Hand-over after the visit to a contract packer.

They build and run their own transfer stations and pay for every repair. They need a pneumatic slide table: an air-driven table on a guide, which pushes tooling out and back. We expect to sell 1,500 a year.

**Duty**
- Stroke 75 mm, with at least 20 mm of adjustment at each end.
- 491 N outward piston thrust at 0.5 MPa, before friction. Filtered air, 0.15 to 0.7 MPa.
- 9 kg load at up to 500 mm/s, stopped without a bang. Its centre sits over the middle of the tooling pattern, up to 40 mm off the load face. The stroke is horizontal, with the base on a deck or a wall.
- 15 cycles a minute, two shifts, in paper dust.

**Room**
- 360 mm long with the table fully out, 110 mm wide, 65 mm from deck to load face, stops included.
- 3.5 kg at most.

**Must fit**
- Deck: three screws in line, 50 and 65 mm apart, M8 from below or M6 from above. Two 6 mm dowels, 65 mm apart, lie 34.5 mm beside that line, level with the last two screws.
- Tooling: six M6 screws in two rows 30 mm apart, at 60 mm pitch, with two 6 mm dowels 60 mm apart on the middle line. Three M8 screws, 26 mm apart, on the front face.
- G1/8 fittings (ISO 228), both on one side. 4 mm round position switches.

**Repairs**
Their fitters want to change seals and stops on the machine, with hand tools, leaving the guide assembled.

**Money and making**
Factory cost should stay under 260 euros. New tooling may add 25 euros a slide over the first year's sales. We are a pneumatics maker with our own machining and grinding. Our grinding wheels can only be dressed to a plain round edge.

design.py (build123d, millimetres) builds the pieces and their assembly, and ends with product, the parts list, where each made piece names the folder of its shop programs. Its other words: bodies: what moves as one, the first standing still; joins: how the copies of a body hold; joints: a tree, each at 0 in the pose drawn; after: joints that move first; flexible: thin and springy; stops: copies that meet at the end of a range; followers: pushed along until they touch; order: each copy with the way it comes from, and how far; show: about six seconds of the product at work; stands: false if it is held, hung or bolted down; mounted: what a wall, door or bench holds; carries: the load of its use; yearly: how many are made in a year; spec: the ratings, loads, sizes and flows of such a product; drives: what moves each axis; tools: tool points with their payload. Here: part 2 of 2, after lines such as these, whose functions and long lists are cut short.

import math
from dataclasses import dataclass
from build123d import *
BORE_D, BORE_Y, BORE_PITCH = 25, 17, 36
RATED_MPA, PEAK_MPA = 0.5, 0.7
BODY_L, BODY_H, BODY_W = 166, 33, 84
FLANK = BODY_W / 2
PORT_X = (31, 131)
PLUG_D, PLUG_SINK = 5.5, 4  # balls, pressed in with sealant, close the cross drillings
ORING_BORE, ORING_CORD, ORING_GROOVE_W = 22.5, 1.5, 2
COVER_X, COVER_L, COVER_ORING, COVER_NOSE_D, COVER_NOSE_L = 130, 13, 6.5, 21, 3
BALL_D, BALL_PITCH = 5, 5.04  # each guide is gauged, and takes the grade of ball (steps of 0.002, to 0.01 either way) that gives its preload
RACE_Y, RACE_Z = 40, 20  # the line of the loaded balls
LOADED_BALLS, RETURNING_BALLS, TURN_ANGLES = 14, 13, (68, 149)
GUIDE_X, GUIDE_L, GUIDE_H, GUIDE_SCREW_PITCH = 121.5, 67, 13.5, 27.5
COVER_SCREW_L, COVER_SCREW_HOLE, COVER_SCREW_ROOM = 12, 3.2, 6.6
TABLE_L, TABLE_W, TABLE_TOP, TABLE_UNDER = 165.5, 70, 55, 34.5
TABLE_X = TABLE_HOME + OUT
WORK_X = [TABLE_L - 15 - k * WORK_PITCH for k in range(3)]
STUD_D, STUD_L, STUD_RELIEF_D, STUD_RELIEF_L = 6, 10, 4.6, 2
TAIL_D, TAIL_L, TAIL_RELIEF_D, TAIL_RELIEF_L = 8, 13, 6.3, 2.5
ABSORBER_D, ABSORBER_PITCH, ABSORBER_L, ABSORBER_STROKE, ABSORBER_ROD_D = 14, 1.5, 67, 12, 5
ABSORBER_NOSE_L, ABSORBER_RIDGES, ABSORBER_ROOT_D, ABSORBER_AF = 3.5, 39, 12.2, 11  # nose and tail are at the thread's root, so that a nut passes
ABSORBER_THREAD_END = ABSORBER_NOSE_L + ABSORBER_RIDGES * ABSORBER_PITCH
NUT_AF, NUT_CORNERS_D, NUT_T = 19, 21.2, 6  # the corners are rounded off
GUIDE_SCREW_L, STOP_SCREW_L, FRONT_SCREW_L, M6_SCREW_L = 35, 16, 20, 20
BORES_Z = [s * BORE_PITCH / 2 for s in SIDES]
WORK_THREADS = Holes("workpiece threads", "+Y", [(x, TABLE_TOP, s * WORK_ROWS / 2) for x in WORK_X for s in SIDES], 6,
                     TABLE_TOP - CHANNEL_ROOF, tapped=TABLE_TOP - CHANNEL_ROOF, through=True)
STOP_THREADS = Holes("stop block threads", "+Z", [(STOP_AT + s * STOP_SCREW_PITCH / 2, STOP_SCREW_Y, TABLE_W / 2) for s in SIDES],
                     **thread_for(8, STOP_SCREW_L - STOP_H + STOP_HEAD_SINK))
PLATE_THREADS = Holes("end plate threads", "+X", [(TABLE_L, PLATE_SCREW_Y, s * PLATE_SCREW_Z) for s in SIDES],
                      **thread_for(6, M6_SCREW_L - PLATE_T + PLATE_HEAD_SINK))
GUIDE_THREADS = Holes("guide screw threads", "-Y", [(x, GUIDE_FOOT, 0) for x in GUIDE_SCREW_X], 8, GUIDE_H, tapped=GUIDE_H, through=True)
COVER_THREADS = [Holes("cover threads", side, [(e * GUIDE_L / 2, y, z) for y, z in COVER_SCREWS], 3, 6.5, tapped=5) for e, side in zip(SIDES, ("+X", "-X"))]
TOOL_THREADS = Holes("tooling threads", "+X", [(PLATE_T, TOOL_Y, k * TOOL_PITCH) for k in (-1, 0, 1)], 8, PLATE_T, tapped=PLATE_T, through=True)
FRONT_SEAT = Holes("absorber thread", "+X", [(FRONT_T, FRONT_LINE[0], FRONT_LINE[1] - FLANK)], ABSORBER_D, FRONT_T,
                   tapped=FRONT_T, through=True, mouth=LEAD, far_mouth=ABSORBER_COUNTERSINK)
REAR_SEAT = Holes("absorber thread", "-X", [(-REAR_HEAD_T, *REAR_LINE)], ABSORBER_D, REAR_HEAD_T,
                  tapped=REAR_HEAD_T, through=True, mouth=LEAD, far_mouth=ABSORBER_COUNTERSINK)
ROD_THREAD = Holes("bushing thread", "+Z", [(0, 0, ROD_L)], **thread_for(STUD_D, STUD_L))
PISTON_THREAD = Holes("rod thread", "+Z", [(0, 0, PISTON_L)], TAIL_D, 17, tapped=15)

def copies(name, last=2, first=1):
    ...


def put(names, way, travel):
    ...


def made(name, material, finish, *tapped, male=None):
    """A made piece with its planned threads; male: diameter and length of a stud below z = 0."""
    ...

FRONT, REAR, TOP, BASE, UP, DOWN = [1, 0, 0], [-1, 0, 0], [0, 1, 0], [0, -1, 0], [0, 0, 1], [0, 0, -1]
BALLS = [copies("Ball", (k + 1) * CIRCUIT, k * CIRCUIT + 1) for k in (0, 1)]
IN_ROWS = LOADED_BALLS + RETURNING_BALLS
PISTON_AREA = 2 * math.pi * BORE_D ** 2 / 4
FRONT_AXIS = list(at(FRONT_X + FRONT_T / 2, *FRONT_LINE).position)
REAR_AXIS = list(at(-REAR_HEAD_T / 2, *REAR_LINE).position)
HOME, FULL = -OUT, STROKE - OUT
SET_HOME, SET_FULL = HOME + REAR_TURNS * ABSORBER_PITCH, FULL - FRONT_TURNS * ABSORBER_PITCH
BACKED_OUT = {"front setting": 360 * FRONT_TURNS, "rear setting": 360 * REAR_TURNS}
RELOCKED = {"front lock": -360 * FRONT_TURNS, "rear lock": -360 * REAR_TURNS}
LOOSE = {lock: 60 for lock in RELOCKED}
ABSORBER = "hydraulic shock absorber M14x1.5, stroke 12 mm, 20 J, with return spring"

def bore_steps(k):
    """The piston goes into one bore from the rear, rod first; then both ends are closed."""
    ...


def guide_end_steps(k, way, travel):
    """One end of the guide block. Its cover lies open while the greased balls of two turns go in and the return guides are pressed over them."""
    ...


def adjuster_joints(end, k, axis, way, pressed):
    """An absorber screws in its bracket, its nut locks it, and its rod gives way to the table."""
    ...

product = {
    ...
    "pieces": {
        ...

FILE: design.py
        **made("Table", "stainless steel 420", "#b5aa98 stainless steel", WORK_THREADS, STOP_THREADS, PLATE_THREADS),
        **made("Guide block", "stainless steel 420", "stainless steel", GUIDE_THREADS, *COVER_THREADS),
        **made("Guide cover", "acetal (POM)", "black plastic"),
        **made("Return guide", "acetal (POM)", "black plastic"),
        **made("Scraper plate", "stainless steel 304", "stainless steel"),
        **made("Scraper lip", "rubber NBR", "black rubber"),
        **made("End plate", "aluminium 6061-T6", "anodised aluminium", TOOL_THREADS),
        **made("End bumper", "TPU", "#d8c89a plastic"),
        **made("Floating bushing", "stainless steel 303", "stainless steel", male=(STUD_D, STUD_L)),
        **made("Rod", "stainless steel 304", "stainless steel", ROD_THREAD, male=(TAIL_D, TAIL_L)),
        **made("Rod bumper", "TPU", "#d8c89a plastic"),
        **made("Piston", "aluminium 6061-T6", "aluminium", PISTON_THREAD),
        **made("Rod cover", "aluminium 6061-T6", "anodised aluminium"),
        **made("Seal support", "brass C360", "nickel"),
        **made("Head cap", "acetal (POM)", "black plastic"),
        **made("Stop block", "steel C45", "#b9b4a2 nickel"),
        **made("Front bracket", "aluminium 6061-T6", "anodised aluminium", FRONT_SEAT),
        **made("Rear bracket", "aluminium 6061-T6", "anodised aluminium", REAR_SEAT),
        "Absorber": {"bought": ABSORBER, "material": "steel", "finish": "#57524a steel", "grams": 61, "threads": [
            {"male": True, "d": ABSORBER_D, "pitch": ABSORBER_PITCH, "from": [0, 0, ABSORBER_NOSE_L], "to": [0, 0, ABSORBER_THREAD_END]}]},
        "Absorber rod": {"bought": ABSORBER, "material": "steel", "finish": "chrome", "grams": 4},
        "Lock nut": {"bought": "thin hexagon nut M14x1.5, 19 across flats", "material": "steel", "finish": "nickel", "grams": 7, "threads": [
            {"male": False, "d": ABSORBER_D, "pitch": ABSORBER_PITCH, "from": [0, 0, 0], "to": [0, 0, NUT_T]}]},
        "Piston seal": {"bought": "pneumatic piston seal 25 x 18 x 2.4, NBR", "material": "rubber NBR", "finish": "black rubber", "grams": 0.6},
        "Rod seal": {"bought": "U-cup rod seal 12 x 17 x 3.6, NBR", "material": "rubber NBR", "finish": "black rubber", "grams": 0.5},
        "O-ring": {"bought": f"ORING {ORING_BORE}x{ORING_CORD}", "material": "rubber NBR"},
        "Magnet": {"bought": "bonded NdFeB ring magnet 24 x 17 x 4, axial", "material": "neodymium", "finish": "dark grey paint", "grams": 5.4},
        "Retaining ring": {"bought": "internal retaining ring DIN 472 26 x 1.2", "material": "spring steel", "finish": "blackened steel", "grams": 1.6, "flexible": True},
        "Spring pin": {"bought": "spring pin ISO 8752 4 x 12, stainless", "material": "stainless steel", "finish": "stainless steel", "grams": 0.7},
        "Ball": {"bought": f"BALL {BALL_D}"},
        "Plug ball": {"bought": f"BALL {PLUG_D}"},
        "Guide screw": {"bought": f"ISO4762 M8x{GUIDE_SCREW_L}", "finish": "zinc steel"},
        "Cover screw": {"bought": f"ISO7380 M3x{COVER_SCREW_L}"},
        "End plate screw": {"bought": f"ISO4762 M6x{M6_SCREW_L}", "finish": "zinc steel"},
        "Stop block screw": {"bought": f"ISO4762 M8x{STOP_SCREW_L}", "finish": "zinc steel"},
        "Front bracket screw": {"bought": f"ISO4762 M8x{FRONT_SCREW_L}", "finish": "zinc steel"},
        "Rear bracket screw": {"bought": f"ISO4762 M6x{M6_SCREW_L}", "finish": "zinc steel"},
    },
    "bodies": {
        "body": ["Body-1"],
        "table": ["Table-1", "End plate-1", "End bumper-1", "Magnet-1", "Stop block-1", "Spring pin-3",
                  *[copy for name in ("End plate screw", "Floating bushing", "Rod", "Rod bumper", "Piston", "Piston seal", "Stop block screw") for copy in copies(name)]],
        "front absorber": ["Absorber-1"], "front nut": ["Lock nut-1"], "front absorber rod": ["Absorber rod-1"],
        "rear absorber": ["Absorber-2"], "rear nut": ["Lock nut-2"], "rear absorber rod": ["Absorber rod-2"],
    },
    "joins": [
        *[[copy, "Body-1", "press"] for copy in copies("Plug ball")],
        # spring pins are 4.4 across when free; they are drawn as they sit in their holes
        *[[copy, host, "press"] for copy in copies("Spring pin") for host in ("Body-1", "Guide block-1")],
        *[["Spring pin-3", host, "press"] for host in ("Table-1", "Stop block-1")],
        ["Spring pin-4", "Body-1", "press"],
        *[["Spring pin-5", host, "press"] for host in ("Body-1", "Front bracket-1")],
        *[[copy, f"Guide cover-{k}", "press"] for k in (1, 2) for copy in copies("Return guide", 2 * k, 2 * k - 1)],
        ["End bumper-1", "End plate-1", "snap"],
        *[[f"Scraper lip-{k}", f"Scraper plate-{k}", "overmould"] for k in (1, 2)],
    ],
    "joints": [
        {"name": "stroke", "type": "slide", "on": "body", "moves": "table", "at": [GUIDE_X, RACE_Y, FLANK], "axis": FRONT,
         "range": [HOME, FULL], "after": {**BACKED_OUT, **RELOCKED}},
        *adjuster_joints("front", 1, FRONT_AXIS, FRONT, 0),
        *adjuster_joints("rear", 2, REAR_AXIS, REAR, ABSORBER_STROKE + SET_HOME),
    ],
    "stops": [
        {"joint": "stroke", "at": FULL, "between": ["Stop block-1", "Absorber-1"]},
        {"joint": "stroke", "at": HOME, "between": ["Table-1", "Absorber-2"]},
    ],
    "followers": [
        {"joint": "front damping", "between": ["Absorber rod-1", "Stop block-1"], "toward": -1},
        {"joint": "rear damping", "between": ["Absorber rod-2", "Table-1"], "toward": -1},
    ],
    # Supply: air at 0.15 to 0.7 MPa from an outside 5/2 valve with meter-out throttles; its dump valve is the emergency stop.
    # The slide has no wiring of its own: 24 V switches, where fitted, slide into the two grooves and sense Magnet-1.
    "drives": [{"joint": "stroke", "by": ["Body-1", "Piston-1"], "rated": round(PISTON_AREA * RATED_MPA), "peak": round(PISTON_AREA * PEAK_MPA), "speed": 500}],
    "tools": [{"on": "Table-1", "at": [TABLE_X + WORK_X[1], TABLE_TOP, FLANK], "payload_kg": 9}],
    "carries": [{"on": ["Table-1"], "newtons": 88, "way": way} for way in (DOWN, BASE)],  # mounted on a wall, or lying on its base
    "stands": False,
    "mounted": ["Body-1"],  # in use it is bolted to a machine, whose guard covers the gaps at the stops and the end plate
    # Screws, rods and bushings take threadlocker: M3 0.25 N m, M6 7, bushings 2, rods 4, guide screws 12, other M8 18.
    # The balls have no retainer. A jig holds table and block in line while they are fed in from the rear, so that they never lie open,
    # and the guide goes onto the body with its table on. The end plate then keeps the table from running off them;
    # with the plate off, the stop block and Spring pin-4 do.
    "order": [
        {"put": ["Body-1"]}, put(copies("Plug ball"), DOWN, 15), *bore_steps(1), *bore_steps(2),
        {"group": "guide", "steps": [
            {"put": ["Guide block-1"]}, *guide_end_steps(1, FRONT, 25),
            *[put([row[n] for row in BALLS], REAR, 75) for n in reversed(range(LOADED_BALLS, IN_ROWS))],
            put(["Table-1"], REAR, 120),
            *[put([row[n] for row in BALLS], REAR, 140) for n in reversed(range(LOADED_BALLS))],
            *guide_end_steps(2, REAR, 80)]},
        put(copies("Spring pin"), TOP, 15), put(["@guide"], TOP, 20), put(copies("Guide screw", 3), BASE, 50),
        {"group": "end plate", "steps": [{"put": ["End plate-1"]}, put(["End bumper-1"], REAR, 10)]},
        put(["@end plate"], TOP, 60), put(copies("End plate screw"), FRONT, 35),
        put(["Spring pin-4"], TOP, 15),
        put(["Spring pin-3"], UP, 15), put(["Stop block-1"], UP, 20), put(copies("Stop block screw"), UP, 35),
        put(["Spring pin-5"], UP, 15), put(["Front bracket-1"], UP, 20), put(copies("Front bracket screw"), UP, 30),
        put(["Rear bracket-1"], REAR, 20), put(copies("Rear bracket screw", 4), REAR, 30),
        put(["Absorber-1", "Absorber rod-1"], FRONT, 85), put(["Lock nut-1"], FRONT, 50),
        put(["Absorber-2", "Absorber rod-2"], REAR, 45), put(["Lock nut-2"], REAR, 50),
    ],
    "show": [
        {"move": {"stroke": SET_FULL}, "seconds": 0.8},
        {"move": {"stroke": SET_HOME}, "seconds": 0.9},
        {"move": LOOSE, "seconds": 0.2},
        {"move": {**BACKED_OUT, **{lock: RELOCKED[lock] + LOOSE[lock] for lock in LOOSE}}, "seconds": 0.8},
        {"move": RELOCKED, "seconds": 0.2},
        {"move": {"stroke": FULL}, "seconds": 1},
        {"move": {"stroke": HOME}, "seconds": 1},
        {"move": {"stroke": FULL}, "seconds": 0.8},
        {"move": {"stroke": 0}, "seconds": 0.7},
    ],
    "spec": {
        "size": [260, 55, 100],
        "grams": 3100,  # about 420 of them for both adjusters
        "mates": [["Body-1", "G1/8"], ["Body-1", "M8"], ["Table-1", "M6"], ["End plate-1", "M8"]],
        "loads": [{"in": "Body-1", "bar": 10 * PEAK_MPA}, {"joint": "stroke", "newtons": round(PISTON_AREA * PEAK_MPA)}],
        "flows": [{"of": "air", "bar": 10 * PEAK_MPA, "in": [x, BORE_Y, BODY_W - 3], "out": [x, BORE_Y, FLANK + BORES_Z[1] + (COVER_NOSE_D + BORE_D) / 4], "bore": 1.5} for x in PORT_X],
    },
}
